Hand-over note: tomato and pepper grower, visit to three sites.

They spray by hand between crop rows and want to ride instead. They need a ride-on, 24 V battery spray trolley with a powered hose reel, running on the heating pipes between the rows. We expect to build 100 a year.

**Site**
- Pipes are 51 mm in diameter at 425 mm centres. Plants leave 650 mm clear.
- The concrete path at the row ends is 2.1 m wide, with overhead services at 3.0 m.
- A central pump feeds up to 40 bar through 1/2 inch hose, 21 mm outside, ending in a G1/2 swivel nut. The trolley must carry 115 m of it.

**Work**
- Rider up to 120 kg, filled hose up to 50 kg, 70 m/min along the row.
- Wet both crop walls up to 2.4 m, without driving the rider through his own mist.
- The hose must wind up evenly with nobody guiding it.
- The rider holds on while driving: allow 300 N at hand height.
- One person moves the trolley to the next row, hose full, with at most 250 N of hand force.
- Two hours of driving at full load between charges.
- If power fails at full speed it must stop within 1 m and stay put. It must also be possible to push a dead trolley out of the row.
- At most 280 kg without rider and hose, for the pipe supports.

**Surroundings**
Warm, wet, with crop chemicals and daily hosing down. Enclosures to IP23. Battery ventilation to EN 62485-3.

**Our side**
We are a sheet, tube and welding shop. At this volume there will be no dedicated moulds or press tools, and our pickling bath is only about 2 m long.

**Design reasoning**

**What the row and the path ask**

I put the empty trolley at 215 to 245 kg and work with 245. Rider and hose make it 415 kg. Rolling resistance at 3% is 415 × 9.81 × 0.03 = 122 N, and the hose adds up to about 65 N, so the drive must hold roughly 190 N at 70 m/min.

The rider should back away from his spray. The boom therefore leads into the row, the reel stays at the path end, and he sprays on the way out. The batteries lie low between them, under his feet. With everything else centred, his weight would have to move 0.2125 × 415 / 120 = 0.73 m aside before the trolley tipped over a pipe.

The path is 2.1 m wide and the trolley about 1.85 m long. Swivel castors would let it turn, but there is little room for that. I keep it pointing down the row and roll it sideways on four fixed wheels that swing down only on the path.

**Running on the pipes**

Two rollers carry the trolley. Each is a 100 mm tube between 200 mm flanges, 482 mm apart over pipes that measure 476 mm outside, so there is 3 mm of play a side. On the path the trolley stands on the flanges. Each roller turns on two 6204 bearings round a fixed 25 mm C45 axle bolted between legs. A live axle would need bearing housings outside the flanges. The seats are bored after welding, because the weld pulls them out of line.

A 370 W, 3,000 rpm motor with a 7.5:1 worm box and a 15 to 27 tooth chain gives 222 rpm, which is 70 m/min on the tread. Rated torque is 13.5 N m, so 13.5 / 0.05 = 270 N against the 190 N needed. Peak is 540 N. At that peak the 06B chain pulls 27 / 0.041 = 660 N. The gearbox plate is slotted to tension the chain.

A spring-applied brake on the worm gives 2 × 13.5 = 27 N m at the roller. From full speed that stops 415 kg in about 0.52 m, if the tread grips. A T-handle in the box wall frees the brake by cable for pushing, and a switch at the brake lever keeps the drive off meanwhile.

**Frame and rider**

Two bent U-shaped tubes form the rim, with rectangular tubes inside and 4.76 mm legs beneath. At 100 a year, sawn, bent and laser-cut pieces in a welding fixture suit the shop, and the cross tubes get vent holes for welding.

The rider stands on the battery box lid: 3 mm aluminium tread plate on four 30 × 30 × 2 mm tubes. One tube alone under 1,200 N sees 120 N m / 1,865 mm³ = 64 MPa. 6063-T6 yields at about 160 MPa, but at only about 65 MPa where a weld has softened it, so the welds must stay away from the tubes' middle. He holds a 40 × 3 mm post. With 300 N at its top it takes 460 N m above the gussets, about 96 MPa, and about 135 MPa at the cable hole if the gussets gave nothing. S235 yields at 235 MPa.

**Changing rows**

A cranked lever turns one long shaft with two forks. Links take a second pair along, so all four wheels swing down together. They touch the floor at 56 degrees of an 82 degree swing and lift the trolley 9 mm. The hardest moment is first contact: 295 kg × 9.81 × 0.0466 m = 135 N m, or about 160 N on a 0.85 m lever, and perhaps 180 N with friction. Four separate wheels would need four such operations.

The shaft is 25 mm 42CrMo4. Carrying half the torque over 837 mm, it twists 1 degree. A 20 mm shaft would twist 2.6 degrees, and the far wheels would lag that much behind the near ones. Lowered, the forks stand 4 degrees past dead centre. A pawl on a ratchet also locks the lowered wheels and catches a lever let go on the way. A thumb button in the grip frees it by cable, so a hand is always on the lever. Raised, the wheels clear the pipes by 40 mm, and two springs hold them up.

**115 m of hose inside 650 mm**

The row limits the drum's width, so length must come from diameter. A 500 mm drum on a 300 mm core would hold four layers of 11 turns, about 53 m. I take 710 mm on a 402 mm core: seven layers of 11, 2π × 0.275 × 77 = 133 m. The flanges are spun from 1.5 mm sheet over a simple former and edged with wire.

The first layer needs 53 rpm to keep up with the trolley. A 150 W motor, 20:1 worm box and 15 to 34 tooth chain give 66 rpm. The driver holds the drum to about 14 N m, which is 66 N on the inner layer and 41 N on the outer. A limiter slips at 16 N m.

The liquid leaves through the drum shaft. Full, the drum bends it by about 44 N m. A plain 25 mm shaft bored 19 mm would see 43 MPa before counting the outlet hole and its weld. I use 40 mm stainless bar with 25 mm journals, which I estimate at 12 MPa at the outlet.

A swinging arm lays the hose. The reel motor's other shaft end drives a 50:1 reducer and a heart-shaped cam groove, so the arm sweeps once in 11 drum turns and moves 21.7 mm a turn, just over the hose's 21 mm. A reversing screw would do the same, but its long open thread would stand in the wet. The cam sits under the head plate. The arm's drive lies behind the limiter, so drum and arm stay in step when it slips.

**The boom**

Eight levels at 350 mm, from 205 to 2,655 mm, carry a nozzle each way, tilted 20 degrees up. At 1.2 l/min each they pass 19 l/min, which loses roughly 7 bar in 115 m of hose.

The boom is 25 mm square 304 tube, since sockets sit flat on it. At 40 bar a 3 mm wall sees 4 × 19² / (2 × 3²) = 80 MPa. A 2 mm wall would see 220 MPa, past yield. The boom doesn't fit the bath, so its seams are pickled by hand.

**Power, leads and assembly**

Two 12 V, 110 Ah gel batteries feed both drives at 29 A. Taking 80% for depth and 80% for discharge rate leaves 70 Ah, or 2.4 hours. The driver board sits in a sealed case with keyed sockets in its walls, so no lead passes through a lid. The reel's cable is tied along the brace and strut, and the control cable runs inside the post.

Bought parts include gearmotors, reducer, bearings, chains, batteries, switches, valve, filter, hoses and nozzles. The frame is welded and coated first. Driver, travel motor, deck and box follow, then the reel, which is built on the bench and held by four bolts. Then come lift, rollers, batteries, lid, hood and boom. Lifting the lid gives access to batteries and driver.

**Check against the brief**

- Pipe gauge: met, 3 mm of play a side.
- Row width: met, 570 mm with the wheels up.
- Path and height: met, 1.85 m long and 2.70 m high on the lift wheels.
- Mass: met by estimate, 215 to 245 kg; to be weighed.
- Rider, hose weight and handhold: met by calculation for static loads; fatigue at the post's gusset welds and cable hole is still to be worked out.
- Speed: met, 70 m/min.
- Hose length: met, 133 m. The full seventh layer ends only 7 mm below the rim, so loose winding could spill; to be tested.
- Even winding: to be tested.
- Spray height: met, top nozzles at 2.65 m. Coverage is to be tested, and so is drift toward the rider, though he backs away from it.
- G1/2 connection: met.
- 40 bar: met by calculation for the boom's plain wall (its 16 mm ports still need their own sum), and by rating for the bought fittings, though nozzles and holders are rated at just 40 bar; each boom and each drum's welded outlet to be pressure tested.
- Hand force: met by calculation at the lever, 160 to 180 N; the sideways push on the path is to be tested.
- Stopping: 0.52 m on dry pipe by calculation, and the closed brake then holds the trolley; wet pipe to be tested.
- Pushing a dead trolley: possible with the brake released; the force to turn the worm box backwards is to be tested.
- Two hours: met by calculation, 2.4 hours.
- IP23: to be tested.
- Ventilation: met by calculation, about 28 cm² out, 4.4 mm × 80 mm × 8 behind the lid's skirts, and an estimated 22 cm² in through the floor, against 20 cm² each. The margin on the inlet is small, so its gaps must be measured on the first box, and the floor opened further if they fall short.
- Wet and crop chemicals: not shown; we must ask the grower which chemicals he uses and check coatings, chains, bearings and seals against them.
- Tooling: met, no mould or press tool; the drum flanges are spun and the PA12 chain guard is to be printed.

Some weak spots are left. The lowered lever reaches almost 1 m out from the trolley's middle, with its grip only about 0.43 m above the floor, where people can fall over it. Here the design misses a need: before release the lever must fold away once the pawl holds. Still to be worked out are a joint that carries up to 250 × 0.85 = 213 N m, a lock that lets it fold only when the pawl has caught the lowered wheels, and a way past the joint for the latch cable. The model that follows has the lever rigid.

The other two stay open as well. A hard push toward the lever side can rock the trolley about 3.4 degrees onto its flanges. Its weight then still acts about 0.2 m inside them. At the lightest, 215 kg and a full hose, 265 × 9.81 × 0.2 = 520 N m outweighs 250 N at the top of the post, 468 N m. With no hose on the drum only 422 N m are left, 46 too few for that push. A label on each side of the post therefore tells people to push only below it, at 1.42 m or less, where 250 N makes 355 N m. A label can't prevent the push, so the lever side needs a foot that reaches well over 22 mm beyond the flanges, since 468 / (215 × 9.81) = 0.222 m; both cases are to be tested before the first trolley is delivered. Three of the four roller flanges pass 2.2 mm under their legs, so dirt there must be washed out until longer legs or smaller flanges give it room; that change is due before release.

design.py (build123d, millimetres) builds the pieces and their assembly, and ends with product, the parts list, where each made piece names the folder of its shop programs. Its other words: bodies: what moves as one, the first standing still; joins: how the copies of a body hold; joints: a tree, each at 0 in the pose drawn; stops: copies that meet at the end of a range; loops: pins that close a linkage; couples: gears, screws, belts and cables; followers: pushed along until they touch; rolls: how it runs on the floor; springs: their two ends; cables: drawn only; order: each copy with the way it comes from, and how far; show: about six seconds of the product at work; along: threaded on before the wire is fixed; pushed: stays until it is moved on; carries: the load of its use; yearly: how many are made in a year; spec: the ratings, loads, sizes and flows of such a product; drives: what moves each axis; tools: tool points with their payload; unit: two parts of one bought reducer or screw. Part 1 of 6:

FILE: design.py
"""Greenhouse pipe-rail spray trolley with a powered hose reel. x lies across the rail, y along it toward the boom."""
import math

from build123d import *


UP, DOWN, RIGHT, LEFT, BACK, FRONT = (0, 0, 1), (0, 0, -1), (1, 0, 0), (-1, 0, 0), (0, 1, 0), (0, -1, 0)
ON_FACE = (Align.CENTER, Align.CENTER, Align.MIN)


def polar(r, degrees):
    return r * math.cos(math.radians(degrees)), r * math.sin(math.radians(degrees))


# Stock sheet, and the inside radius that the brake gives it
T1, T2, T3, T5, T6, T8, T10 = 1.52, 1.9, 3.04, 4.76, 6.35, 7.94, 9.53
BEND_R = {T2: 2, T3: 4, T5: 6}

# Standard threads and fasteners
G14, G38, G12 = 13.157, 16.662, 20.955  # pipe threads: G to ISO 228, R and Rp to ISO 7-1; the taper of R is drawn parallel
PIPE_PITCH = {G14: 1.337, G38: 1.337, G12: 1.814}
CONE_MOUTH = {G38: 14, G12: 17}  # the 60 degree seat for a swivel nut, to ISO 8434-6
COARSE = {3: 0.5, 4: 0.7, 5: 0.8, 6: 1, 8: 1.25, 10: 1.5, 12: 1.75}
CLEAR = {3: 3.4, 4: 4.5, 5: 5.5, 6: 6.6, 8: 9, 10: 11, 12: 13.5}
HEXAGON = {6: (10, 4, 5.2, 7), 8: (13, 5.3, 6.8, 9.2), 10: (16, 6.4, 8.4, 11.4), 12: (18, 7.5, 10.8, 14.4)}  # flats, head, nut, lock nut
WASHER = {6: (6.4, 12, 1.6), 8: (8.4, 16, 1.6), 10: (10.5, 20, 2), 12: (13, 24, 2.5)}
BUTTON = {3: (5.7, 1.65, 2), 4: (7.6, 2.2, 2.5), 5: (9.5, 2.75, 3), 6: (10.5, 3.3, 4), 10: (17.5, 5.5, 6)}  # head across, high, key
CAP = {4: (7, 3), 5: (8.5, 4), 6: (10, 5)}  # head across, key
CLINCH = {3: (4.2, 6.3, 1.5), 4: (5.4, 7.9, 2), 5: (6.4, 8.7, 2), 6: (8.7, 11, 4)}  # self-clinching nuts: hole, body across, high
KEY = {14: (5, 2), 18: (6, 2.5), 25: (8, 3)}  # DIN 6885 by shaft: width, height over the shaft
SLEEVE_BORE = {8: 8.2, 10: 10.2}  # by bolt
CHAMFER, KEY_PLAY = 0.5, 0.3
WELD_PLAY, RUN_PLAY = 0.4, 0.5  # on a laser-cut hole that takes a welded piece, or a running one
WELD_BUSH_D, CRUSH_WALL, DRILL_14 = 14, 1.5, 14.29  # bushes, welded into 9/16 inch holes and ground flush, let bolts clamp solid metal

# Chassis
FRAME_TOP = 232
DECK_TOP = FRAME_TOP + T3
CHASSIS_L, CHASSIS_Y = 1500, -30
INNER_HALF = 225  # to the inside of the rim
RIM_D, RIM_WALL, RIM_R = 27, 3, 90
TUBE_WALL = 2
BEARER_W, BEARER_H = 50, 25
BEAM_W, BEAM_H, BEAM_Y0, BEAM_Y1 = 25, 40, -335, 615
FRAME_BOTTOM = FRAME_TOP - BEARER_H
RIM_X, RIM_Y, RIM_Z = INNER_HALF + RIM_D / 2, (CHASSIS_L - RIM_D) / 2, FRAME_BOTTOM + RIM_D / 2
RIM_PATH = [(RIM_X, 0, 0), (RIM_X, RIM_Y, 0), (-RIM_X, RIM_Y, 0), (-RIM_X, 0, 0)]
BEARER_L = 2 * (INNER_HALF - BEAM_W)
LIFT_Y = (-254, 583)
DECK_BEARER_Y, BATTERY_BEARER_Y, MOTOR_BEARER_Y = -65, 130, 330
DECK_SCREW_X, DECK_SCREW_Y, DECK_NUT_HOLE = 135, -75, 18
VENT_D = 4  # lets the air out of a tube that is welded shut
COPE_SHORT, TIE_COPE_X, TIE_COPE_TURN = 4.5, 237.3, 5  # the front cross tubes are coped to the rim, and end so far short of its axis; the tie meets its corner
POST, POST_WALL, POST_Y, POST_TOP = 40, 3, 628, 1860
GUSSET_L, GUSSET_H, GUSSET_TOE, POST_GUSSET_X, MOTOR_GUSSET_Y = 76, 90, 10, 12, 38
GROMMET_HOLE, GLAND_HOLE, GLAND_ROOM, POST_HOLE_Z, CONTROL_CABLE_D = 16, 16.3, 24, 300, 7  # cable way
LABEL_L, LABEL_W, LABEL_T, LABEL_BOTTOM = 60, 30, 0.5, 1411  # hands push below it; on the lift wheels its lower edge is 1.42 m above the path

# Rail rollers, for pipes of 51 at 425 centres with 3 of play a side
RAIL_GAUGE, PIPE_D, RAIL_PLAY = 425, 51, 3
FRONT_AXLE_Y, DRIVE_AXLE_Y = -560, 436
FLANGE_D, TREAD_D, TREAD_WALL = 200, 100, 4
AXLE_Z = FLANGE_D / 2
FLANGE_IN = (RAIL_GAUGE + PIPE_D) / 2 + RAIL_PLAY
FLANGE_OUT = FLANGE_IN + T8
LEG_IN, LEG_W, LEG_BOTTOM, FRONT_LEG_REACH = 254, 64, 70, 190
DRIVE_LEG_IN, DRIVE_LEG_W, DRIVE_LEG_EAR = 272, 130, 22
AXLE_GAP = LEG_IN - FLANGE_OUT
BALL_BORE, BALL_D, BALL_W, BALL_RING = 20, 47, 14, 28.6  # bearing 6204
BALL_SEAT = BALL_D - 0.02  # N7, since the outer ring turns under the load; bored after welding
HUB_PLUG_D, HUB_PLUG_L, HUB_D, HUB_BORE = TREAD_D - 2 * TREAD_WALL - 0.3, 14, 80, 40
AXLE_D, AXLE_THREAD, SPACER_D, SPACER_BORE = 25, 28, 27, 20.5
BALL_AT, END_FLOAT = BALL_W + AXLE_GAP, 0.2  # the inner rings slide on the axle, and each bearing takes the thrust one way through its spacer
JOURNAL_D, JOURNAL_L = BALL_BORE - 0.02, BALL_AT + 0.3
FRONT_AXLE_L, DRIVE_AXLE_L = 2 * LEG_IN, LEG_IN + DRIVE_LEG_IN

# Roller chain ISO 606 06B-1
PITCH, ROLLER_D, CHAIN_INNER, CHAIN_OVER, CHAIN_H, TOOTH_W = 9.525, 6.35, 5.72, 8.53, 8.26, 5.3
PINION_N, PINION_HUB, PINION_L = 15, 34, 25
TRAVEL_N, TRAVEL_LINKS, TRAVEL_CHAIN_X = 27, 54, -262
REEL_N, REEL_LINKS, REEL_CHAIN_X = 34, 120, 155
SPROCKET_PILOT, SPROCKET_PCD, SPROCKET_SCREWS = 52, 63, 4


def pitch_radius(teeth):
    return PITCH / 2 / math.sin(math.pi / teeth)


def chain_layout(teeth, links):
    """Distance from wheel to pinion, the runs' slant, and the angles of a tooth gap on wheel and pinion."""
    centres = links * PITCH / 2
    for _ in range(20):
        slant = math.asin((pitch_radius(teeth) - pitch_radius(PINION_N)) / centres)
        run = (links - teeth * (0.5 + slant / math.pi) - PINION_N * (0.5 - slant / math.pi)) / 2
        centres = run * PITCH / math.cos(slant)
    top = 90 - math.degrees(slant)
    return centres, slant, top % (360 / teeth), (top - (math.ceil(run) - run) * 360 / PINION_N) % (360 / PINION_N)


TRAVEL_CENTRES, _, TRAVEL_WHEEL_TURN, TRAVEL_PINION_TURN = chain_layout(TRAVEL_N, TRAVEL_LINKS)
REEL_CENTRES, _, REEL_WHEEL_TURN, REEL_PINION_TURN = chain_layout(REEL_N, REEL_LINKS)
DRIVE_HUB_SHOULDER = -TRAVEL_CHAIN_X - TOOTH_W / 2 - FLANGE_IN
DRIVE_HUB_END = DRIVE_LEG_IN - AXLE_GAP - FLANGE_IN

# Travel gearmotor: worm gearbox size 40, 7.5:1
TRAVEL_BOX = dict(width=78, half=50, below=50, above=72, offset=40, neck=66, motor_d=107, motor_l=134, shaft=18)
TRAVEL_X, TRAVEL_Z = -150, AXLE_Z + TRAVEL_CENTRES
BRAKE_D, BRAKE_L, BRAKE_PIN_D, STIRRUP_R = 75, 28, 5, 40  # on the free end of the worm
BRAKE_ARM, BRAKE_LUG_AT, BRAKE_SWITCH = 70, 33, (20, 14, 16)  # a cable from the front wall pulls the brake's lever toward a lug on the gearbox
RELEASE_STROKE, RELEASE_L, RELEASE_GRIP, SHEATH_D, WIRE_D = 12, 44, 50, 5, 1.5
BRAKE_LIFT = math.degrees(RELEASE_STROKE / BRAKE_ARM)
TRAVEL_PCD, TRAVEL_HOLE_DEPTH, CHAIN_TAKE_UP = 75, 12, 6
TRAVEL_HOLES = [polar(TRAVEL_PCD / 2, 45 + 90 * k) for k in range(4)]
MOTOR_PLATE_X = TRAVEL_X + TRAVEL_BOX["width"] / 2
MOTOR_BEARER_X, MOTOR_PLATE_BOTTOM = -55, 185
MOTOR_BAY = (MOTOR_BEARER_Y + BEARER_W / 2, LIFT_Y[1] - BEARER_W / 2)  # between two cross members
GUARD_R, GUARD_FLANGE_R, GUARD_DEPTH, GUARD_ROUND, GUARD_WALL, GUARD_Z = 66, 94, 48, 24, 3, 238
GUARD_SCREWS = [polar(82, angle) for angle in (15, 90, 165)]

# Lift wheels
LIFT_X, IDLER_X, LIFT_Z = 111, -INNER_HALF + BEAM_W / 2, 166
LIFT_ARM, LIFT_TILT, LIFT_STROKE = 125, 12, 82  # lowered, the forks stand 4 degrees past dead centre, and the trolley 9 higher
LIFT_WHEEL_D, LIFT_WHEEL_W, FORK_GAP = 100, 30, 35
EAR_L, EAR_ANGLE, CHEEK_R, CHEEK_END_R = 60, 38, 23, 15
LIFT_SHAFT_D, LIFT_SHAFT_Y0, LIFT_SHAFT_Y1, CROSS_PIN_D = 25, -296, 688, 10
FORK_SLEEVE_D, FORK_SLEEVE_BORE, FORK_SLEEVE_L, WHEEL_SLEEVE_D = 36, 25.2, 45, 16
BUSH_D, BUSH_L, BUSH_FLANGE_D, BUSH_FLANGE_T = 28, 11, 35, 1.5  # pressed into a bore of 28 H7
LINK_W, LINK_GAP, LINK_BUSH_D, LINK_PIN_D, LINK_PLAY = 26, 9, 22, 15, 0.8
LINK_BOLT_D, LINK_BOLT_L, LINK_COLLAR_D, LINK_COLLAR_T = 10, 35, 21.9, 2  # ISO 7380-2: the collar keeps the link on, and the low head swings past the drive roller's flange
STOP_D, STOP_EYE_R, LUG_R, LUG_TOP = 14, 13, 30, 60
SPRING_D, SPRING_WIRE, SPRING_FREE, SPRING_COILS, SPRING_OUT = 24, 2.5, 140, 40, 55
SPRING_LUG_X, SPRING_LUG_Z, SPRING_LINK_X = 58, 185, -122
LEVER_X, LEVER_Y, LEVER_TOP, LEVER_D, LEVER_WALL, LEVER_R, LEVER_SLANT = -30, 667, 1040, 27, 5, 250, 53
LEVER_HUB, LEVER_HUB_Y0, LEVER_HUB_Y1, GRIP_D, GRIP_BORE, GRIP_L, GRIP_HEAD = 40, 620, 685, 30, 26.4, 95, 20
LEVER_LEAN = 3.5  # turned about its foot, so that the grip passes the post with 25 of room for fingers
LEVER_TURN = 90 - LEVER_SLANT
LEVER_PIN_TURN = LEVER_TURN + LIFT_TILT  # from the forks' direction


def stop_place(direction, length, side, along):
    """Where a stop pin touches the cheek's edge that runs from its pivot toward an end."""
    normal = direction + side * math.degrees(math.acos((CHEEK_R - CHEEK_END_R) / length))
    return tuple(a + b for a, b in zip(polar(CHEEK_R + STOP_D / 2, normal), polar(along, normal - side * 90)))


STOPS = [stop_place(-LIFT_TILT, LIFT_ARM, 1, 70), stop_place(-LIFT_TILT - LIFT_STROKE - EAR_ANGLE, EAR_L, -1, 37)]
EAR = polar(EAR_L, -LIFT_TILT - EAR_ANGLE)
CHEEK_OUT = FORK_GAP / 2 + T5
LEVER_PATH = [(*polar(LEVER_HUB / 2, 180 - LEVER_SLANT), 0), (LEVER_X - LIFT_X, (LIFT_X - LEVER_X) * math.tan(math.radians(LEVER_SLANT)), 0),
              (LEVER_X - LIFT_X, LEVER_TOP - LIFT_Z, 0)]
SPRING_ENDS = [(Vector(SPRING_LUG_X, y, SPRING_LUG_Z), Vector(SPRING_LINK_X, y, LIFT_Z + EAR[1])) for y in (LIFT_Y[0] + SPRING_OUT, LIFT_Y[1] - SPRING_OUT)]
SPRING_SPAN = SPRING_ENDS[0][1] - SPRING_ENDS[0][0]
SPRING_WAY, SPRING_FITTED = SPRING_SPAN.normalized(), SPRING_SPAN.length - 6

# Latch of the lift: a pawl hooks over a ratchet on the lever's hub; a thumb button in the grip lets it go by a cable, far from the forks
LATCH_Y, LATCH_SPRING_Y = 623, 640
RATCHET_ROOT, RATCHET_TIP, RATCHET_PITCH, RATCHET_TEETH = 39, 45, 11, 3
HOOK_ANGLE, HOOK_BACK, HOOK_NOSE, LATCH_PLAY, LATCH_LIFT = 68, 60, 9, 1, 7
RATCHET_CATCHES = [LIFT_STROKE - LATCH_PLAY - RATCHET_PITCH * k for k in reversed(range(RATCHET_TEETH))]  # the last one holds the lowered wheels
TAIL_L, TAIL_W, CABLE_STOP_X, CABLE_STOP_TOP, CABLE_STOP_EYE, ADJUSTER_L = 62, 18, -58, 10, 9, 16
TAIL = (STOPS[0][0], STOPS[0][1] - TAIL_L)
BUTTON_D, BUTTON_STROKE = 12, TAIL_L * math.radians(LATCH_LIFT)
SHEATH_OFF, LEVER_TIES, LEVER_FOOT_TIE = (LEVER_D + SHEATH_D) / 2 + 0.1, (290, 540), 120  # from the lever's axis; above the shaft; from the shaft along the slant
PAWL_PIN_D, PAWL_COLLAR_D, PAWL_PLAY, PAWL_THREAD = 16, 22, 0.6, 16
ANCHOR_D, LUG_ANCHOR, PAWL_ANCHOR, LUG_ANCHOR_L, PAWL_ANCHOR_L = 5, (50, -4), (47, 37), 35, 20
LATCH_SPRING_D, LATCH_SPRING_WIRE, LATCH_SPRING_FREE, LATCH_SPRING_COILS = 8, 1, 28, 14  # 6 N on the cable draw it back
LATCH_SPRING_ENDS = [Vector(LIFT_X + x, LATCH_SPRING_Y, LIFT_Z + z) for x, z in (LUG_ANCHOR, PAWL_ANCHOR)]
LATCH_SPRING_WAY, LATCH_SPRING_FITTED = (LATCH_SPRING_ENDS[1] - LATCH_SPRING_ENDS[0]).normalized(), math.dist(LUG_ANCHOR, PAWL_ANCHOR) - ANCHOR_D

# Battery box, lid and deck
BOX_Y0, BOX_Y1, BOX_TOP, BOX_HALF, BOX_TOP_HALF, BOX_LEDGE = -55, 651, 530, 232, 203, 24
BOX_L, BOX_Y, BOX_H = BOX_Y1 - BOX_Y0, (BOX_Y0 + BOX_Y1) / 2, BOX_TOP - DECK_TOP
BOX_LEAN = math.degrees(math.atan((BOX_HALF - BOX_TOP_HALF) / BOX_H))
BOX_TAB_X, BOX_TAB_W, BOX_TAB_L, BOX_SCREW_IN = 60, 56, 33, 23
SHAFT_NOTCH_W, SHAFT_NOTCH_H = 30, 40
LID_HALF, LID_SKIRT, LID_OVER = 212, 19, 2
# The batteries' gas leaves through notches in the sides' top edges and under the lid's skirts, 28 cm2; air comes in through the floor, 22 cm2. EN 62485-3 asks for 20
BOX_VENT_L, BOX_VENT_H, BOX_VENT_PITCH, BOX_VENTS = 80, 10, 180, 4
SEAL_W, SEAL_T, POST_GAP = 10, 3, 2  # foam, squeezed by a third between lid and end walls, and between lid and post
LID_SCREW_X, LID_SCREW_Y = 188, 25 - BOX_L / 2
LID_SCREWS = [(s * LID_SCREW_X, LID_SCREW_Y) for s in (-1, 1)]
REAR_SCREW_X, REAR_SCREW_Z, LID_LUG_W = 166, 490, 24  # two screws in the rear wall hold the lid by its lugs
LID_BAR, LID_BAR_L = 30, 400  # each bar runs out into a pair of vents, so that the walls take the rider's weight at its ends
LID_BAR_Y = [(k - (BOX_VENTS - 1) / 2) * BOX_VENT_PITCH for k in range(BOX_VENTS)]
LEAD_X, LEAD_Z = -80, 471  # the pedal's socket in the rear wall
RIB_L, RIB_W, RIB_H, RIB_PITCH = 32, 5, 1.5, 45  # the tread's bars are embossed, one for each group
DECK_HALF, DECK_Y0, DECK_R = INNER_HALF - 1, CHASSIS_Y - RIM_Y + RIM_D / 2 + 1, RIM_R - RIM_D / 2 - 1
PEDAL_W, PEDAL_L, PEDAL_H, PEDAL_X, PEDAL_Y, PEDAL_TURN, PEDAL_HINGE = 60, 104, 28, 0, 395, -20, (0, 32, 19)

# Electrics in the box
BATTERY_L, BATTERY_W, BATTERY_H, BATTERY_Y0, BATTERY_POST_X = 330, 172, 215, 10, 125  # 12 V, 110 Ah
BATTERY_Y = BATTERY_Y0 + BATTERY_W
STRAP_W, STRAP_FOOT, STRAP_SCREW, TRAY_LIP = 40, 30, BATTERY_W + 20, 25
BATTERY_POST_D, BATTERY_POST_H, BATTERY_THREAD, CAP_TURNS = 20, 8, 14, (60, 150, -30, 90)  # M8 insert terminals; each lug faces its cable
LUG_T, LUG_BARREL, LUG_REACH = 1.5, 8, 26
PAD_L, PAD_W, PAD_T, PAD_GAP = 160, 20, 6, 4  # the foam is squeezed by a third
BOARD_L, BOARD_W, BOARD_T = 130, 86, 1.6
BOARD_HOLES = [(x, y) for x in (-60, 2, 60) for y in (-38, 38)]
BOARD_PORTS = dict(supply=(-42, -36), reel=(22, -36), switch=(47, -37), coil=(59, -26), motor=(-42, 36), brake=(13, 37), control=(30, 37), pedal=(48, 37))
CASE_L, CASE_W, CASE_H, CASE_LID, CASE_WALL, CASE_FOOT, CASE_BOSS_D, CASE_BOSS_H = 160, 100, 80, 15, 3, 87, 7, 4  # the driver's sealed case
SIGNAL, POWER, BARREL_L, NOSE_L, HOLE_PLAY, CASE_SOCKET_Z = 16, 25, 10, 13, 0.3, 48  # sealed sockets, by their barrel's thread
CONNECTOR = {SIGNAL: (12, 22, 25, 26), POWER: (22, 30, 30, 36)}  # the nose's thread, the nut's flats, and how far the angled plug's cable lies out and aside
CASE_SOCKETS = {  # all in the case's walls, so that no lead holds its lid: size, place, way out
    "Supply": (POWER, (-22, CASE_W / 2), BACK), "Reel": (POWER, (24, CASE_W / 2), BACK), "Motor": (POWER, (-CASE_L / 2, -19), LEFT), "Brake": (SIGNAL, (-CASE_L / 2, 22), LEFT),
    "Control": (SIGNAL, (-18, -CASE_W / 2), FRONT), "Pedal": (SIGNAL, (22, -CASE_W / 2), FRONT), "Coil": (SIGNAL, (50, -CASE_W / 2), FRONT)}
HEAT_PAD_L, HEAT_PAD_W, HEAT_PAD_T, HEAT_PAD_AT = 44, 26, 4.5, (-42, 18)  # leads the travel bridge's 4 W into the case and the floor
DRIVER, CONTACTOR, FUSE, FUSE_BOX, UNIT_SCREW, FOOT_H = (68, 465), (188, 505), (188, 418), (132, 543), 32, 4
ISOLATOR_X, CHARGE_X, RELEASE_X, ISOLATOR_Z, GLAND_X, GLAND_Z = -150, -103, -45, 480, -200, 262
PANEL_HOLE = 22.3  # for switches to IEC 60947-5-1

# Reel frame
REEL_X, REEL_Y, REEL_Z = -21, -485, 655
BASE, BASE_WALL, BASE_X, BASE_Y0, BASE_Y1, BASE_BOLT_X = 25, 3, 190, -695, -255, 145
BASE_TOP, BASE_Y = DECK_TOP + BASE, (BASE_Y0 + BASE_Y1) / 2
BASE_CROSS_Y = (BASE_Y0 + BASE / 2, BASE_Y1 - BASE / 2)
BASE_BOLTS = [(x, y) for y in BASE_CROSS_Y for x in (-BASE_BOLT_X, BASE_BOLT_X)]
COLUMN_OUT, COLUMN_IN, COLUMN_W = BASE_X + BASE / 2, 145, 160
COVER_SCREW_X, COVER_SCREW_Z, COVER_SLOT, COVER_GAP = 177, 95, 56, 2
COVER_X = COLUMN_IN - T2 - COVER_GAP
FLAP_HALF, FLAP_SCREWS = 54, [(-64, -44), (-64, 44)]
FLANGE_UNIT_BOLTS, BLOCK_BOLTS, BLOCK_H = 99, 105, 36.5  # UCFL205 and UCP205
INSERT_D, INSERT_L, INSERT_SHORT, INSERT_GRUB, GRUB_TURNS = 33.7, 34.1, 14.3, 14.8, (0, -120)
FLANGE_UNIT_MIDDLE = 16
SIGHT_HOLE = 8  # in the column, on the reel's axis
STRUT_Y = REEL_Y - BLOCK_H - BASE / 2
BRACE, BRACE_RUN = 20, 205
STRUT_FOOT_SCREWS, STRUT_CAP_SCREW = (-565, -283), 27
COUNTER_Z = REEL_Z + REEL_CENTRES
REEL_BOX = dict(width=63, half=40, below=40, above=57, offset=30, neck=55, motor_d=77, motor_l=120, shaft=14)  # size 30, 20:1
REEL_MOTOR_X, FOOT_T = 95, 8
LIMITER_D, LIMITER_L, REEL_MOTOR_END_X = 34, 12, 20  # disc springs and nut of the torque limiter in the gearbox
REEL_MOTOR_HOLES = [(x, y) for x in (-40, 40) for y in (-28, 28)]
REDUCER_HOLES = [(x, y) for x in (-43, 43) for y in (-56, 28)]
HEAD_TOP = COUNTER_Z - REEL_BOX["below"]
HEAD_BOTTOM = HEAD_TOP - T6
HEAD_HALF, HEAD_Y0, HEAD_Y1, HEAD_CABLE = COLUMN_OUT, -594, -282, (-189, -474)
STRUT_Z0, STRUT_Z1 = BASE_TOP + T5, HEAD_BOTTOM - T8

# Hood
HOOD_Y, HOOD_HALF, HOOD_BELLY, HOOD_CROWN = -412, 203, 161, 137
HOOD_BOTTOM, HOOD_LOW, HOOD_HIGH, HOOD_TOP, HOOD_MOUTH = 1020, 1080, 1140, 1204, 1076
HOOD_SCREW_X, HOOD_SCREW_Y, HOOD_SCREW_PITCH = 140, -496, 63
PLATE_X, HOOD_SWITCH_X, HOOD_PANEL_Z = 146, -139, (HOOD_LOW + HOOD_HIGH) / 2
PLATE_L, PLATE_W, PLATE_HOLES = 106, 52, [(x, y) for x in (-48, 48) for y in (-21, 21)]
STAY_X, STAY_W, STAY_TOP_X, STAY_SCREW_X, STAY_SCREW_PITCH, LEFT_STAY_Y = 174, 96, 126, 192, 50, -400

# Drum
DRUM_D, CUP_R, CUP_GAP, HOOP_WIRE = 710, 198, 100, 6
DISH = [(0, 0), (CUP_R, 0), (CUP_R, 74), (296, 78), (310, 85), (343, 86), (DRUM_D / 2 - HOOP_WIRE, 89)]  # the face that looks outward
DISH_R, HOOP_WRAP = 8, 359.95
DISH_LIP = (Vector(DISH[-1]) - Vector(DISH[-2])).normalized()
HOOP = Vector(DISH[-1]) + DISH_LIP * (HOOP_WIRE / 2) + Vector(DISH_LIP.Y, -DISH_LIP.X) * (T1 / 2)  # the wire lies against the sheet's edge
CORE_R = CUP_R + T1 + 0.2  # the shell is drawn tight round the cups before it is welded
CORE_L = CUP_GAP + 2 * (DISH[2][1] - DISH_R)
CORE_WINDOW_W, CORE_WINDOW_L, CORE_TURN, CORE_WRAP = 92, 150, 152, 359.95  # the hose leaves here, and a spanner reaches its nut
DRUM_HUB_D, DISH_HOLE, DRUM_HUB_PLAY = 160, 56, 0.3
# The shaft is one piece, thick under the drum: a full hose bends it by 44 N m, 12 MPa at the outlet, under the welds' fatigue limit
REEL_SHAFT_D, REEL_SHAFT_X0, REEL_SHAFT_X1 = 25, 195, -210
REEL_BODY_D, REEL_BODY_X0, REEL_BODY_X1, REEL_TAPER = 40, 108, -152, 14
REEL_SHAFT_BORE, REEL_BORE_L, REEL_PORT_THREAD = 19.05, 185, 16  # a 3/4 inch drill reaches from the swivel to the outlet
REEL_SHAFT_L = REEL_SHAFT_X0 - REEL_SHAFT_X1
REEL_KEY_L, REEL_KEY_AT, REEL_KEY_H = 32, 14, 7
OUTLET_D, OUTLET_WALL, OUTLET_R, NIPPLE_D, NIPPLE_L, NIPPLE_NOSE, NIPPLE_THREAD, NIPPLE_SOCKET = 14, 1.5, 35, 24, 38, 19, 14, 10
OUTLET_PATH, OUTLET_ASIDE = [(-10, 0, 0), (-165, 0, 0), (-165, 50, 0)], 12  # from the drum's middle toward the swivel
OUTLET_STAY_OUT, OUTLET_STAY_IN, OUTLET_STAY_DEPTH, OUTLET_STAY_AT = 20, 32, 24, 7  # takes the hose's pull and the spanner's torque into the flanges
REEL_HUB_D, REEL_HUB_L, REEL_GRUB = 45, 30, 20

# Hose guide
GUIDE_X, GUIDE_Y, GUIDE_Z, GUIDE_ANGLE = -22, -300, 1040, 7
GUIDE_REACH, GUIDE_D, GUIDE_WALL, GUIDE_R, GUIDE_DROP = 590, 20, 4, 45, 115
CAM_X, CAM_Y, CAM_TOP, CAM_D, REDUCER_RATIO = -80, REEL_Y + REEL_BOX["offset"], HEAD_BOTTOM - 3, 196, 50
GUIDE_SWING, CAM_BLEND = 11, 10  # each way, at a steady 21.7 for each turn of the drum; the cam turns it back within 10 degrees each side
GROOVE_W, GROOVE_DEPTH, CAM_PILOT, CAM_FLANGE_D, CAM_FLANGE_T = 11, 6.5, 14, 40, 8
CAM_SCREWS = [polar(14, 45 + 90 * k) for k in range(4)]
FOLLOWER_AT, FOLLOWER_D, FOLLOWER_L, FOLLOWER_PIN_D, FOLLOWER_PIN_L = 158, 10, 10, 6, 20
FOLLOWER_SEAT = FOLLOWER_PIN_D - 0.03
COUPLING_D, COUPLING_L, COUPLING_BORE_L, COUPLING_GRUBS = 34, 56, 18, (8, 48)
SLOT_BAR_W, SLOT_BAR_L, SLOT_BAR_FORK = 44, 296, 33
GUIDE_PATH = [(SLOT_BAR_L - SLOT_BAR_FORK, 0, 0), (GUIDE_REACH, 0, 0), (GUIDE_REACH, 0, -GUIDE_DROP)]
PIVOT_D, PIVOT_PIN_D, PIVOT_PLAY = 30, 16, 0.8
PIVOT_L = HEAD_BOTTOM - GUIDE_Z - T10 / 2
TRACK_D, TRACK_W, TRACK_AT, TRACK_LUG_AT, TRACK_LUG_W = 22, 7, 288.5, 306, 32  # bearing 608
TRACK_Z = HEAD_TOP + TRACK_D / 2 - GUIDE_Z
YOKE_GAP, YOKE_W, YOKE_H, YOKE_AXLES = 66, 40, 136, (-46, -116)
DIABOLO_D, DIABOLO_WAIST, DIABOLO_L, DIABOLO_LAND, DIABOLO_BORE, ROLLER_SLEEVE_D = 56, 36, 64, 7, 12.2, 12
CAM_RATE = GUIDE_SWING / (90 - CAM_BLEND / 2)
CAM_TURN = 90 + GUIDE_ANGLE / CAM_RATE

# Control box
CONSOLE_W, CONSOLE_H, CONSOLE_Y0, CONSOLE_Y1, CONSOLE_LID, CONSOLE_WALL = 115, 80, 603, 661, 14, 3
CONSOLE_Z = POST_TOP + T3 + BEND_R[T3] + CONSOLE_H / 2
CONSOLE_SCREW_X, CONSOLE_THREAD, STOP_STROKE = 42, 13, 3
SPEED_AT, DIRECTION_AT, STOP_AT = (-28, 0), (24, 13), (24, -21)

# Boom and plumbing
BOOM, BOOM_WALL, BOOM_L, BOOM_Y, BOOM_Z0 = 25, 3, 2500, 837, 185
LEVELS = [205 + 350 * k for k in range(8)]
GAUGE_Z, INLET_Z, PORT_D, INLET_D = 2134, 1518, 16, 12
SOCKET_L, SOCKET_D, SOCKET_SPIGOT, INLET_SOCKET_D = 14, 18, 2, 22
BOOM_STAY_Z, BOOM_FOOT_Z, BOOM_FOOT_Y, STAY_D, STAY_WALL, RISER_R = 1670, 400, 712, 18, 3, 45
CLAMP_H, CLAMP_END, POST_CLAMP_X, BOOM_CLAMP_X = 28, 10, 24, 16
FOOT_W, FOOT_Y0, FOOT_Y1, FOOT_BOLT_X, FOOT_BOLT_Y = 90, 696, 752, 30, 738
RIM_TOP = RIM_Z + RIM_D / 2
SADDLE_Y = BOOM_Y - BOOM / 2 - T8
STAY_L = SADDLE_Y - POST_Y - POST / 2 - T8
RISER_PATH = [(0, BOOM_FOOT_Y, RIM_TOP + 2 * T5), (0, BOOM_FOOT_Y, BOOM_FOOT_Z), (0, SADDLE_Y, BOOM_FOOT_Z)]
NOZZLE_Y, NOZZLE_TILT, NOZZLE_SEAT = 40, 20, 22
FILTER_X, FILTER_Y, FILTER_Z, FILTER_BOLT_Z, FILTER_THREAD = -62, POST_Y - POST_CLAMP_X, 1336, 13, 12
FILTER_IN, FILTER_OUT = (-33, 49), (45, 9)  # the ports' faces, along y and z from the clamp
ENGAGED = {G14: 10, G38: 10, G12: 12}
ELBOW_LEG = {G38: 32, G12: 40}
HOSE_D, HOSE_BORE = {G38: 17, G12: 21}, {G38: 9.5, G12: 12.7}  # hoses of 3/8 and 1/2 inch
HOSE_END_L, HOSE_SEAT, VALVE_L = 52, 22, 46
SWIVEL_X, SWIVEL_PORT, LINK_PIPE_D, LINK_PIPE_WALL, LINK_PIPE_R = -246, 32, 21, 3, 100
LINK_SLOPE, LINK_KINK, LINK_LEGS = 11, 6, (90, 385)
LINK_PATH = [(0, 0, 0), (LINK_LEGS[0], 0, 0), (LINK_LEGS[0] + polar(LINK_LEGS[1], LINK_KINK)[0], -polar(LINK_LEGS[1], LINK_KINK)[1], 0)]
FEED_HOSE_WAY = [(-183, 150, 547), (-170, 290, 546.5), (-156, 420, 551), (-138, 530, 590), (-134, 598, 690), (-148, 602, 838), (-122, 560, 1005), (-76, 540, 1150)]
BOOM_HOSE_WAY = [(-62, 707, 1203), (-62, 793, 1113), (-67, 891, 1021), (-76, 924, 941), (-70, 901, 897), (-55, 858, 883), (-38, 821, 903), (-24, 809, 964), (-25, 828, 1012)]  # R 60 at least
BOOM_HOSE_TIED, BOOM_HOSE_TOP, BOOM_TIES = (1080, 1310), (-19, 811, 1370), (1095, 1305)
REEL_CABLE_D, STRUT_TIES, BRACE_TIES = 10, (495, 580, 730, 850, 965), (-5,)
BASE_TIE_Y, TIE_PAD, TIE_PAD_T = -284, 13, 2


# Sketches that several pieces share

def filleted(points):
    """Lines and arcs through corners (x, y) or (x, y, radius)."""
    edges, here = [], Vector(points[0][:2])
    for before, point, after in zip(points, points[1:], points[2:]):
        corner, r = Vector(point[:2]), point[2] if len(point) > 2 else 0
        u, v = (Vector(before[:2]) - corner).normalized(), (Vector(after[:2]) - corner).normalized()
        half = math.radians(u.get_angle(v)) / 2
        start, end = corner + u * (r / math.tan(half)), corner + v * (r / math.tan(half))
        if (start - here).length > 1e-6:
            edges.append(Edge.make_line(here, start))
        if r:
            edges.append(Edge.make_three_point_arc(start, corner + (u + v).normalized() * (r / math.sin(half) - r), end))
        here = end
    return edges + [Edge.make_line(here, points[-1][:2])]


def face_up(edges):
    face = Face(Wire(edges)).clean()
    return face if face.normal_at().Z > 0 else -face


def outline(*corners):
    """A closed outline through corners (x, y) or (x, y, radius)."""
    middle = tuple((a + b) / 2 for a, b in zip(corners[0][:2], corners[-1][:2]))
    return face_up(filleted([middle, *corners, middle]))


def belt_round(*circles):
    """The outline that a belt takes round circles (x, y, r), listed anticlockwise."""
    pairs = list(zip(circles, circles[1:] + circles[:1]))
    normals = [math.degrees(math.atan2(b[1] - a[1], b[0] - a[0]) - math.acos((a[2] - b[2]) / math.dist(a[:2], b[:2]))) for a, b in pairs]
    edges = []
    for (a, b), n, following in zip(pairs, normals, normals[1:] + normals[:1]):
        wrap = (following - n) % 360
        edges.append(Edge.make_line(Vector(a[:2]) + polar(a[2], n), Vector(b[:2]) + polar(b[2], n)))
        edges.append(Edge.make_three_point_arc(*(Vector(b[:2]) + polar(b[2], n + wrap * k / 2) for k in range(3))))
    return face_up(edges)


def sheet_faces(points, t, r):
    """The corners of both faces of a bent sheet, whose metal lies left of the line through points."""
    ways = [(Vector(b) - Vector(a)).normalized() for a, b in zip(points, points[1:])]
    near, far = [], []
    for point, u, v in zip(points, ways[:1] + ways, ways + ways[-1:]):
        turns_left = u.cross(v).Z > 0
        other = Vector(point) + Vector(-u.Y - v.Y, u.X + v.X) * (t / (1 + u.dot(v)))
        near.append((*point, r + t * turns_left))
        far.append((other.X, other.Y, r + t * (not turns_left)))
    return near, far


def folded(points, t, r=None):
    """The section of a bent sheet."""
    near, far = sheet_faces(points, t, r or BEND_R[t])
    ends = [Edge.make_line(near[k][:2], far[k][:2]) for k in (0, -1)]
    return face_up(filleted(near) + ends + filleted(far))


def discs(points, d, plane=Plane.XY):
    """Circles to drill or raise, on a plane."""
    return [plane * Face(Wire.make_circle(d / 2, Plane((x, y, 0)))) for x, y in points]


def half_section(*corners):
    """A turned part's section through corners (diameter, z) or (diameter, z, radius)."""
    return Plane.XZ * outline(*[(c[0] / 2, *c[1:]) for c in corners])


def hexagon(flats, z=0):
    return Pos(0, 0, z) * outline(*[polar(flats / math.sqrt(3), 60 * k) for k in range(6)])


def hollow_section(w, h, wall):
    with BuildSketch() as section:
        RectangleRounded(w, h, 1.5 * wall)
        RectangleRounded(w - 2 * wall, h - 2 * wall, 0.5 * wall, mode=Mode.SUBTRACT)
    return section.sketch


def keyed_bore(d):
    """A bore with its keyway toward +x."""
    width, over = KEY[d]
    with BuildSketch() as bore:
        Circle(d / 2)
        Rectangle(d / 2 + over + KEY_PLAY, width, align=(Align.MIN, Align.CENTER))
    return bore.sketch


def toothed_disc(teeth):
    """A sprocket's plate, with a gap toward +x."""
    r, seat = pitch_radius(teeth), ROLLER_D / 2 + 0.1
    with BuildSketch() as disc:
        Circle(r + 2)
        with PolarLocations(0, teeth):
            add(belt_round((r, 0, seat), (r + 6, 0, seat + 3)), mode=Mode.SUBTRACT)
    return disc.sketch


ALONG_X = Plane(origin=(0, 0, 0), x_dir=UP, z_dir=RIGHT)  # its x is the piece's z


# Plain kinds of piece

def cut_tube(w, h, wall, length, holes=(), d=0):
    """A length of hollow section along z, drilled along y at (x, z)."""
    with BuildPart() as tube:
        extrude(hollow_section(w, h, wall), amount=length / 2, both=True)
        if holes:
            extrude(discs(holes, d, Plane.XZ), amount=h, both=True, mode=Mode.SUBTRACT)
    return tube.part


def vented_tube(w, h, wall, length, holes=(), d=0):
    with BuildPart() as tube:
        add(cut_tube(w, h, wall, length, holes, d))
        extrude(discs([(0, 0)], VENT_D, Plane.XZ), amount=h, mode=Mode.SUBTRACT)
    return tube.part


def round_tube(d, wall, length):
    with BuildPart() as tube:
        with BuildSketch():
            Circle(d / 2)
            Circle(d / 2 - wall, mode=Mode.SUBTRACT)
        extrude(amount=length)
    return tube.part


def bent_tube(points, radius, d, wall):
    with BuildPart() as tube:
        with BuildLine():
            FilletPolyline(*points, radius=radius)
        with BuildSketch(Plane(points[0], z_dir=Vector(points[1]) - Vector(points[0]))):
            Circle(d / 2)
            Circle(d / 2 - wall, mode=Mode.SUBTRACT)
        sweep()
    return tube.part


def strap_plate(length, width, t, holes=(), d=0, r=4):
    with BuildPart() as plate:
        with BuildSketch():
            RectangleRounded(length, width, r)
            if holes:
                with Locations(*holes):
                    Circle(d / 2, mode=Mode.SUBTRACT)
        extrude(amount=t)
    return plate.part


def ring_plate(d, bore, t):
    with BuildPart() as ring:
        Cylinder(d / 2, t, align=ON_FACE)
        Hole(bore / 2)
    return ring.part


def sleeve(d, bore, length, c=CHAMFER):
    with BuildPart() as part:
        revolve(half_section((bore, 0), (d - 2 * c, 0), (d, c), (d, length - c), (d - 2 * c, length), (bore, length)), Axis.Z)
    return part.part


def stepped_bush(d, length, pin_d, pin_l, bore):
    """A spacer with a pin on which a link turns."""
    c, end = CHAMFER, length + pin_l
    with BuildPart() as bush:
        revolve(half_section((bore, 0), (d, 0), (d, length - c), (d - 2 * c, length), (pin_d, length), (pin_d, end - c), (pin_d - 2 * c, end), (bore, end)), Axis.Z)
    return bush.part


# Chassis

def make_rim_half():
    return bent_tube(RIM_PATH, RIM_R, RIM_D, RIM_WALL)


def make_side_beam():
    return cut_tube(BEAM_W, BEAM_H, TUBE_WALL, BEAM_Y1 - BEAM_Y0)


def bearer(length, holes=(), d=0):
    return vented_tube(BEARER_W, BEARER_H, TUBE_WALL, length, holes, d)


def make_cross_member():
    return bearer(BEARER_L)


def copes(reach, turn=0):
    """Planes square to the rim, where it crosses the ends of a tube that lies along z."""
    along, aside = polar(1, turn)
    return [Plane((0, (RIM_D - BEARER_H) / 2, s * reach), z_dir=(along, 0, s * aside)) for s in (-1, 1)]


BEARER_COPES, TIE_COPES = copes(RIM_X), copes(TIE_COPE_X, TIE_COPE_TURN)


def coped(blank, planes):
    with BuildPart() as tube:
        add(blank)
        for plane in planes:
            extrude(discs([(0, 0)], RIM_D, plane), amount=BEARER_W, both=True, mode=Mode.SUBTRACT)
    return tube.part


def make_axle_bearer():
    return coped(bearer(2 * (RIM_X - COPE_SHORT)), BEARER_COPES)


def make_motor_bearer():
    return bearer(MOTOR_BAY[1] - MOTOR_BAY[0])


REEL_BEARER_HOLES = [(BASE_CROSS_Y[1] - LIFT_Y[0], x) for x in (-BASE_BOLT_X, BASE_BOLT_X)]
DECK_BEARER_HOLES = [(DECK_SCREW_Y - DECK_BEARER_Y, x) for x in (-DECK_SCREW_X, DECK_SCREW_X)]
BASE_CROSS_HOLES = [(0, x) for x in (-BASE_BOLT_X, BASE_BOLT_X)]


def make_reel_bearer():
    return bearer(BEARER_L, REEL_BEARER_HOLES, DRILL_14)


def make_deck_bearer():
    """The deck's nuts go in through its underside."""
    with BuildPart() as tube:
        add(bearer(BEARER_L, DECK_BEARER_HOLES, CLEAR[6]))
        extrude(discs(DECK_BEARER_HOLES, DECK_NUT_HOLE, Plane.XZ), amount=BEARER_H, mode=Mode.SUBTRACT)
    return tube.part


def make_front_tie():
    return coped(vented_tube(BASE, BASE, BASE_WALL, 2 * (TIE_COPE_X - COPE_SHORT), BASE_CROSS_HOLES, DRILL_14), TIE_COPES)


def make_thread_bush():
    return ring_plate(WELD_BUSH_D, 8, BASE)


def make_crush_sleeve():
    return round_tube(WELD_BUSH_D, CRUSH_WALL, BASE)


def leg(reach):
    """Hangs from under the rim; the origin is on the axle, at the inner face."""
    top = FRAME_BOTTOM - AXLE_Z
    with BuildPart() as part:
        extrude(folded([(T5, LEG_BOTTOM - AXLE_Z), (T5, top), (reach - LEG_IN, top)], T5), amount=LEG_W / 2, both=True)
        fillet(part.edges().filter_by(Axis.X).group_by(Axis.Y)[0], 8)
        extrude(discs([(0, 0)], CLEAR[12], Plane.YZ), amount=T5, mode=Mode.SUBTRACT)
    return part.part


def make_front_leg():
    return leg(FRONT_LEG_REACH)


def make_rear_leg():
    return leg(INNER_HALF)


def make_drive_leg():
    """A channel that also guards the travel chain; its ears reach under the rim to the side beam."""
    half, ear, flange = DRIVE_LEG_W / 2, DRIVE_LEG_IN - INNER_HALF, DRIVE_LEG_IN - INNER_HALF - RIM_D
    bottom, under, top = LEG_BOTTOM - AXLE_Z, FRAME_BOTTOM - AXLE_Z, RIM_TOP - AXLE_Z
    with BuildPart() as part:
        extrude(Pos(0, 0, bottom) * folded([(ear, half), (-T5, half), (-T5, -half), (ear, -half)], T5), amount=top - bottom)
        with BuildSketch(Plane.XZ):
            add(outline((flange, under, 3), (ear + 9, under), (ear + 9, top + 9), (flange, top + 9)))
            add(outline((flange, under - DRIVE_LEG_EAR, 3), (flange, bottom - 9), (ear + 9, bottom - 9), (ear + 9, under - DRIVE_LEG_EAR)))
        extrude(amount=half, both=True, mode=Mode.SUBTRACT)
        extrude(discs([(0, 0)], CLEAR[12], Plane.YZ), amount=-T5, mode=Mode.SUBTRACT)
    return part.part


BOX_SCREWS = [(x, y) for y in (BOX_Y0 + BOX_SCREW_IN, BOX_Y1 - BOX_SCREW_IN) for x in (-BOX_TAB_X, BOX_TAB_X)]
STRAP_SCREWS = [(0, BATTERY_Y + s * STRAP_SCREW) for s in (-1, 1)]
UNITS = {"Contactor": Location(CONTACTOR, 90), "Fuse holder": Location(FUSE, 90), "Fuse box": Location(FUSE_BOX)}
UNIT_SCREWS = [tuple((place * Pos(s * reach, 0)).position)[:2] for place, reach in (*[(place, UNIT_SCREW) for place in UNITS.values()], (Location(DRIVER), CASE_FOOT)) for s in (-1, 1)]


def make_floor():
    rear, notch, well, bay = BOX_Y1 - 1, POST_Y - POST / 2, TRAVEL_BOX["width"] + T5 + 3, MOTOR_BEARER_X - BEARER_W / 2 - MOTOR_PLATE_X
    with BuildPart() as floor:
        with BuildSketch():
            add(outline((-DECK_HALF, BOX_Y0), (DECK_HALF, BOX_Y0), (DECK_HALF, rear, 35), (POST / 2, rear), (POST / 2, notch), (-POST / 2, notch), (-POST / 2, rear), (-DECK_HALF, rear, 35)))
            with Locations((MOTOR_PLATE_X + T5 - well / 2, DRIVE_AXLE_Y)):  # the gearbox hangs through here
                RectangleRounded(well, 2 * TRAVEL_BOX["half"] + 6, 2, mode=Mode.SUBTRACT)
            with Locations((MOTOR_PLATE_X + bay / 2, DRIVE_AXLE_Y)):  # and a spanner reaches its lower bolts
                RectangleRounded(bay, 2 * MOTOR_GUSSET_Y - 4, 2, mode=Mode.SUBTRACT)
            for holes, d in ((BOX_SCREWS + STRAP_SCREWS, CLINCH[6][0]), (UNIT_SCREWS, CLINCH[5][0])):
                add(discs(holes, d), mode=Mode.SUBTRACT)
        extrude(amount=T3)
    return floor.part


def make_motor_plate():
    y0, y1 = [y - DRIVE_AXLE_Y for y in MOTOR_BAY]
    half, top = TRAVEL_BOX["half"], TRAVEL_BOX["above"]
    belly, low, high = [z - TRAVEL_Z for z in (MOTOR_PLATE_BOTTOM, FRAME_BOTTOM, FRAME_TOP)]
    with BuildPart() as plate:
        with BuildSketch():
            add(outline((y0, low), (-half, belly, 8), (half, belly, 8), (y1, low), (y1, high), (half, high, 2), (half, top, 8), (-half, top, 8), (-half, high, 2), (y0, high)))
            with Locations(*TRAVEL_HOLES):  # the slots tension the chain
                SlotCenterToCenter(CHAIN_TAKE_UP, CLEAR[6], rotation=90, mode=Mode.SUBTRACT)
        extrude(amount=T5)
    return plate.part


def make_gusset():
    with BuildPart() as gusset:
        extrude(outline((0, 0), (GUSSET_L, 0), (GUSSET_L, GUSSET_TOE, 4), (GUSSET_TOE, GUSSET_H, 4), (0, GUSSET_H)), amount=T5)
    return gusset.part


LUG_SPRING_HOLE = (SPRING_LUG_X - LIFT_X, SPRING_LUG_Z - LIFT_Z)


def make_shaft_lug():
    (x0, z0), (x1, z1), (x2, z2) = *STOPS, LUG_SPRING_HOLE
    with BuildPart() as lug:
        with BuildSketch():
            add(belt_round((0, 0, LUG_R), (x0, z0, STOP_EYE_R), (x0 + 4, LUG_TOP - 4, 4), (x2 + 4, LUG_TOP - 4, 4), (x2, z2, 10), (x1, z1, STOP_EYE_R)))
            Circle(BUSH_D / 2, mode=Mode.SUBTRACT)
            add(discs(STOPS, STOP_D + WELD_PLAY) + discs([LUG_SPRING_HOLE], 6) + discs([LUG_ANCHOR], ANCHOR_D), mode=Mode.SUBTRACT)
        extrude(amount=T10)
    return lug.part


def make_pivot_lug():
    under, inner = FRAME_TOP - BEAM_H - LIFT_Z, BEAM_W / 2
    with BuildPart() as lug:
        with BuildSketch():
            add(outline((-16, -LUG_R, 12), (22, -LUG_R, 20), (58, LUG_TOP, 4), (inner, LUG_TOP), (inner, under), (-16, under)))
            Circle(CLEAR[12] / 2, mode=Mode.SUBTRACT)
        extrude(amount=T5)
    return lug.part


LUG_OUT = BEARER_W / 2 + T10


def make_stop_pin():
    with BuildPart() as pin:
        Cylinder(STOP_D / 2, 2 * LUG_OUT - 2)
    return pin.part


PAWL_SEAT = LATCH_Y - PAWL_PLAY / 2 - LIFT_Y[1] - LUG_OUT
PAWL_PIN_END = PAWL_SEAT + T10 + PAWL_PLAY


def make_pawl_pin():
    """A stop pin with a collar, which lies on the lug at z = 0, and a journal for the pawl."""
    c, back, end, floor = CHAMFER, 1 - 2 * LUG_OUT, PAWL_PIN_END, PAWL_PIN_END - PAWL_THREAD
    with BuildPart() as pin:
        revolve(half_section((0, back), (STOP_D - 2 * c, back), (STOP_D, back + c), (STOP_D, 0), (PAWL_COLLAR_D, 0), (PAWL_COLLAR_D, PAWL_SEAT), (PAWL_PIN_D, PAWL_SEAT),
                             (PAWL_PIN_D, end - c), (PAWL_PIN_D - 2 * c, end), (8, end), (8, floor), (0, floor)), Axis.Z)
    return pin.part


def foot_plate():
    return strap_plate(FOOT_W, FOOT_Y1 - FOOT_Y0, T5, [(x, FOOT_BOLT_Y - (FOOT_Y0 + FOOT_Y1) / 2) for x in (-FOOT_BOLT_X, FOOT_BOLT_X)], CLEAR[8])


def make_foot_tab():
    return foot_plate()

def make_post():
    with BuildPart() as post:
        extrude(hollow_section(POST, POST, POST_WALL), amount=POST_TOP - FRAME_BOTTOM)
        extrude(discs([(0, POST_HOLE_Z - FRAME_BOTTOM)], GROMMET_HOLE, Plane.XZ), amount=POST, mode=Mode.SUBTRACT)
    return post.part


def make_console_bracket():
    """Closes the post and backs the control box; its x lies along the rail."""
    back, middle = CONSOLE_Y1 + T3 - POST_Y, CONSOLE_Z - POST_TOP
    with BuildPart() as bracket:
        extrude(folded([(CONSOLE_Y0 - POST_Y, 0), (back, 0), (back, middle + CONSOLE_H / 2)], T3), amount=CONSOLE_W / 2, both=True)
        extrude(discs([(0, 0)], GLAND_ROOM, Plane.XZ), amount=-T3, mode=Mode.SUBTRACT)
        extrude(discs([(middle, s * CONSOLE_SCREW_X) for s in (-1, 1)], CLINCH[4][0], Plane.YZ), amount=back, mode=Mode.SUBTRACT)
    return bracket.part


# Rail rollers

def make_roller_tube():
    return round_tube(TREAD_D, TREAD_WALL, 2 * FLANGE_IN)


def make_roller_flange():
    return ring_plate(FLANGE_D, HUB_D + WELD_PLAY, T8)


def hub_bore(end):
    c = CHAMFER
    return [(BALL_SEAT + 2 * c, end), (BALL_SEAT, end - c), (BALL_SEAT, end - BALL_W), (HUB_BORE, end - BALL_W), (HUB_BORE, -HUB_PLUG_L)]


HUB_PLUG = [(HUB_PLUG_D - 2, -HUB_PLUG_L), (HUB_PLUG_D, 1 - HUB_PLUG_L), (HUB_PLUG_D, 0), (HUB_D, 0)]
SPROCKET_HOLES = [polar(SPROCKET_PCD / 2, 45 + 360 * k / SPROCKET_SCREWS) for k in range(SPROCKET_SCREWS)]
SPROCKET_HOLE_DEPTH = 15


def make_roller_hub():
    with BuildPart() as hub:
        revolve(half_section(*HUB_PLUG, (HUB_D, T8 - 1), (HUB_D - 2, T8), *hub_bore(T8)), Axis.Z)
    return hub.part


def make_drive_hub():
    seat, end, pilot = DRIVE_HUB_SHOULDER, DRIVE_HUB_END, SPROCKET_PILOT - 0.05
    with BuildPart() as hub:
        revolve(half_section(*HUB_PLUG, (HUB_D, seat - 6), (HUB_D - 8, seat - 4), (HUB_D - 8, seat), (pilot, seat), (pilot, end - CHAMFER), (pilot - 2 * CHAMFER, end), *hub_bore(end)), Axis.Z)
        extrude(discs(SPROCKET_HOLES, 5, Plane.XY.offset(seat)), amount=-SPROCKET_HOLE_DEPTH, mode=Mode.SUBTRACT)
    return hub.part


def axle(length):
    c = CHAMFER
    end = [(0, AXLE_THREAD), (12, AXLE_THREAD), (12, 0), (JOURNAL_D - 2 * c, 0), (JOURNAL_D, c), (JOURNAL_D, JOURNAL_L), (AXLE_D, JOURNAL_L)]
    with BuildPart() as part:
        revolve(half_section(*end, *[(d, length - z) for d, z in reversed(end)]), Axis.Z)
    return part.part


def make_front_axle():
    return axle(FRONT_AXLE_L)


def make_drive_axle():
    return axle(DRIVE_AXLE_L)


def make_axle_spacer():
    return sleeve(SPACER_D, SPACER_BORE, AXLE_GAP - END_FLOAT)


# Lift

def make_fork_cheek():
    ends = [polar(EAR_L, -EAR_ANGLE), (LIFT_ARM, 0)]
    with BuildPart() as cheek:
        with BuildSketch():
            add(belt_round((0, 0, CHEEK_R), *[(*end, CHEEK_END_R) for end in ends]))
            Circle((FORK_SLEEVE_D + WELD_PLAY) / 2, mode=Mode.SUBTRACT)
            add(discs(ends, 10.5), mode=Mode.SUBTRACT)
        extrude(amount=T5)
    return cheek.part


def make_fork_sleeve():
    with BuildPart() as part:
        add(sleeve(FORK_SLEEVE_D, FORK_SLEEVE_BORE, FORK_SLEEVE_L))
        extrude(discs([(0, FORK_SLEEVE_L / 2)], CROSS_PIN_D, Plane.XZ), amount=FORK_SLEEVE_D, both=True, mode=Mode.SUBTRACT)
    return part.part


def make_fork_pivot():
    return sleeve(LIFT_SHAFT_D, 12, BEARER_W)


def make_wheel_sleeve():
    return sleeve(WHEEL_SLEEVE_D, SLEEVE_BORE[10], FORK_GAP)


LIFT_SHAFT_PINS = [(LIFT_SHAFT_Y1 - LIFT_Y[0], 90), (LIFT_SHAFT_Y1 - LIFT_Y[1], 90), (LIFT_SHAFT_Y1 - LEVER_Y, LEVER_PIN_TURN)]  # z, direction


def make_lift_shaft():
    with BuildPart() as shaft:
        Cylinder(LIFT_SHAFT_D / 2, LIFT_SHAFT_Y1 - LIFT_SHAFT_Y0, align=ON_FACE)
        with Locations(*[Pos(0, 0, z) * Rot(0, 0, turn) * Rot(0, 90, 0) for z, turn in LIFT_SHAFT_PINS]):
            Cylinder(CROSS_PIN_D / 2, 2 * LIFT_SHAFT_D, mode=Mode.SUBTRACT)
    return shaft.part


LINK_SPRING_HOLE = (SPRING_LINK_X - IDLER_X - EAR[0], 0)


def make_lift_link():
    ends = [(0, 0), (LIFT_X - IDLER_X, 0)]
    with BuildPart() as link:
        with BuildSketch():
            add(belt_round(*[(*end, LINK_W / 2) for end in ends]))
            add(discs(ends, LINK_PIN_D + RUN_PLAY) + discs([LINK_SPRING_HOLE], 6), mode=Mode.SUBTRACT)
        extrude(amount=T5)
    return link.part


def make_link_bush():
    return stepped_bush(LINK_BUSH_D, LINK_GAP - LINK_PLAY / 2, LINK_PIN_D, T5 + LINK_PLAY, SLEEVE_BORE[10])


def make_lever():
    return bent_tube(LEVER_PATH, LEVER_R, LEVER_D, LEVER_WALL)


def make_lever_hub():
    """The origin lies on the cross pin, under the lever."""
    with BuildPart() as hub:
        with BuildSketch(Plane.XY.offset(LEVER_Y - LEVER_HUB_Y1)):
            Rectangle(LEVER_HUB, LEVER_HUB)
            Circle(LIFT_SHAFT_D / 2 + 0.015, mode=Mode.SUBTRACT)
        extrude(amount=LEVER_HUB_Y1 - LEVER_HUB_Y0)
        Cylinder(CROSS_PIN_D / 2, LEVER_HUB, rotation=(0, 90, 0), mode=Mode.SUBTRACT)
    return hub.part


def make_ratchet():
    with BuildPart() as ratchet:
        with BuildSketch():
            Circle(RATCHET_ROOT)
            for catch in RATCHET_CATCHES:
                face = HOOK_ANGLE + catch
                add(outline((0, 0), polar(RATCHET_ROOT, face - RATCHET_PITCH), polar(RATCHET_TIP, face - 1), polar(RATCHET_TIP, face)))
            Rectangle(LEVER_HUB + WELD_PLAY, LEVER_HUB + WELD_PLAY, rotation=LEVER_TURN, mode=Mode.SUBTRACT)
        extrude(amount=T10)
    return ratchet.part


def hook(r, along, *radius):
    """A corner of the pawl, by its distance from the shaft and its way on from the hook's face."""
    return (*(a + b for a, b in zip(polar(r, HOOK_ANGLE), polar(along, HOOK_ANGLE + 90))), *radius)


def make_pawl():
    """The origin lies on the lift shaft. The ratchet's pull draws the hook in, and the cable's pull on the tail lifts it."""
    (x, z), throat, tip = STOPS[0], RATCHET_TIP + 1, TAIL[1] - TAIL_W / 2
    with BuildPart() as pawl:
        with BuildSketch():
            add(outline(hook(HOOK_BACK, HOOK_NOSE, 6), hook(throat + 0.5, HOOK_NOSE), hook(RATCHET_ROOT, 0.5), hook(RATCHET_ROOT, 0), hook(throat, 0, 0.8), hook(throat, -30, 8),
                        (x - 16, z - 12, 14), (x - TAIL_W / 2, tip, 8), (x + TAIL_W / 2, tip, 8), (x + 22, z + 8, 16), hook(HOOK_BACK, -50, 20)))
            add(discs([(x, z)], PAWL_PIN_D + RUN_PLAY / 2) + discs([PAWL_ANCHOR, TAIL], ANCHOR_D), mode=Mode.SUBTRACT)
        extrude(amount=T10)
    return pawl.part


CABLE_STOP_REACH = LATCH_SPRING_Y - LIFT_Y[1] - LUG_OUT


def make_cable_stop():
    """Welded on edge to the rear lug; the origin lies on the cable."""
    back, top, eye = -CABLE_STOP_REACH, CABLE_STOP_TOP - TAIL[1], CABLE_STOP_EYE
    with BuildPart() as stop:
        extrude(outline((back, top), (back, -eye, 8), (eye, -eye, 8), (eye, eye, 20), (back + eye, top, 4)), amount=T5)
        Hole(6 / 2)
    return stop.part


def make_latch_spring():
    return round_tube(LATCH_SPRING_D, LATCH_SPRING_WIRE, LATCH_SPRING_FITTED)


def make_lift_spring():
    return round_tube(SPRING_D, SPRING_WIRE, SPRING_FITTED)


# Deck, battery box and lid

def tread_bars(columns, rows):
    """(x, y, angle) of the bars, which turn alternately left and right."""
    return [((i + 0.5) * RIB_PITCH, y + j * RIB_PITCH, 45 if (i + j) % 2 else -45) for i in columns for y, js in rows for j in js]


DECK_BARS = tread_bars(range(-4, 4), [(-100, [0, -1, -2, -3, *range(-12, -4), -14])]) + tread_bars((-5, 4), [(-100, range(-3, 1))])
LID_BARS = [bar for bar in tread_bars(range(-4, 4), [(0, range(-7, 8))]) if abs(bar[0]) > POST or bar[1] < POST_Y - BOX_Y - POST]


def tread_bar():
    with BuildPart() as bar:
        with BuildSketch():
            Rectangle(RIB_L + 2 * RIB_H, RIB_W + 2 * RIB_H)
        extrude(amount=RIB_H, taper=45)
    return bar.part
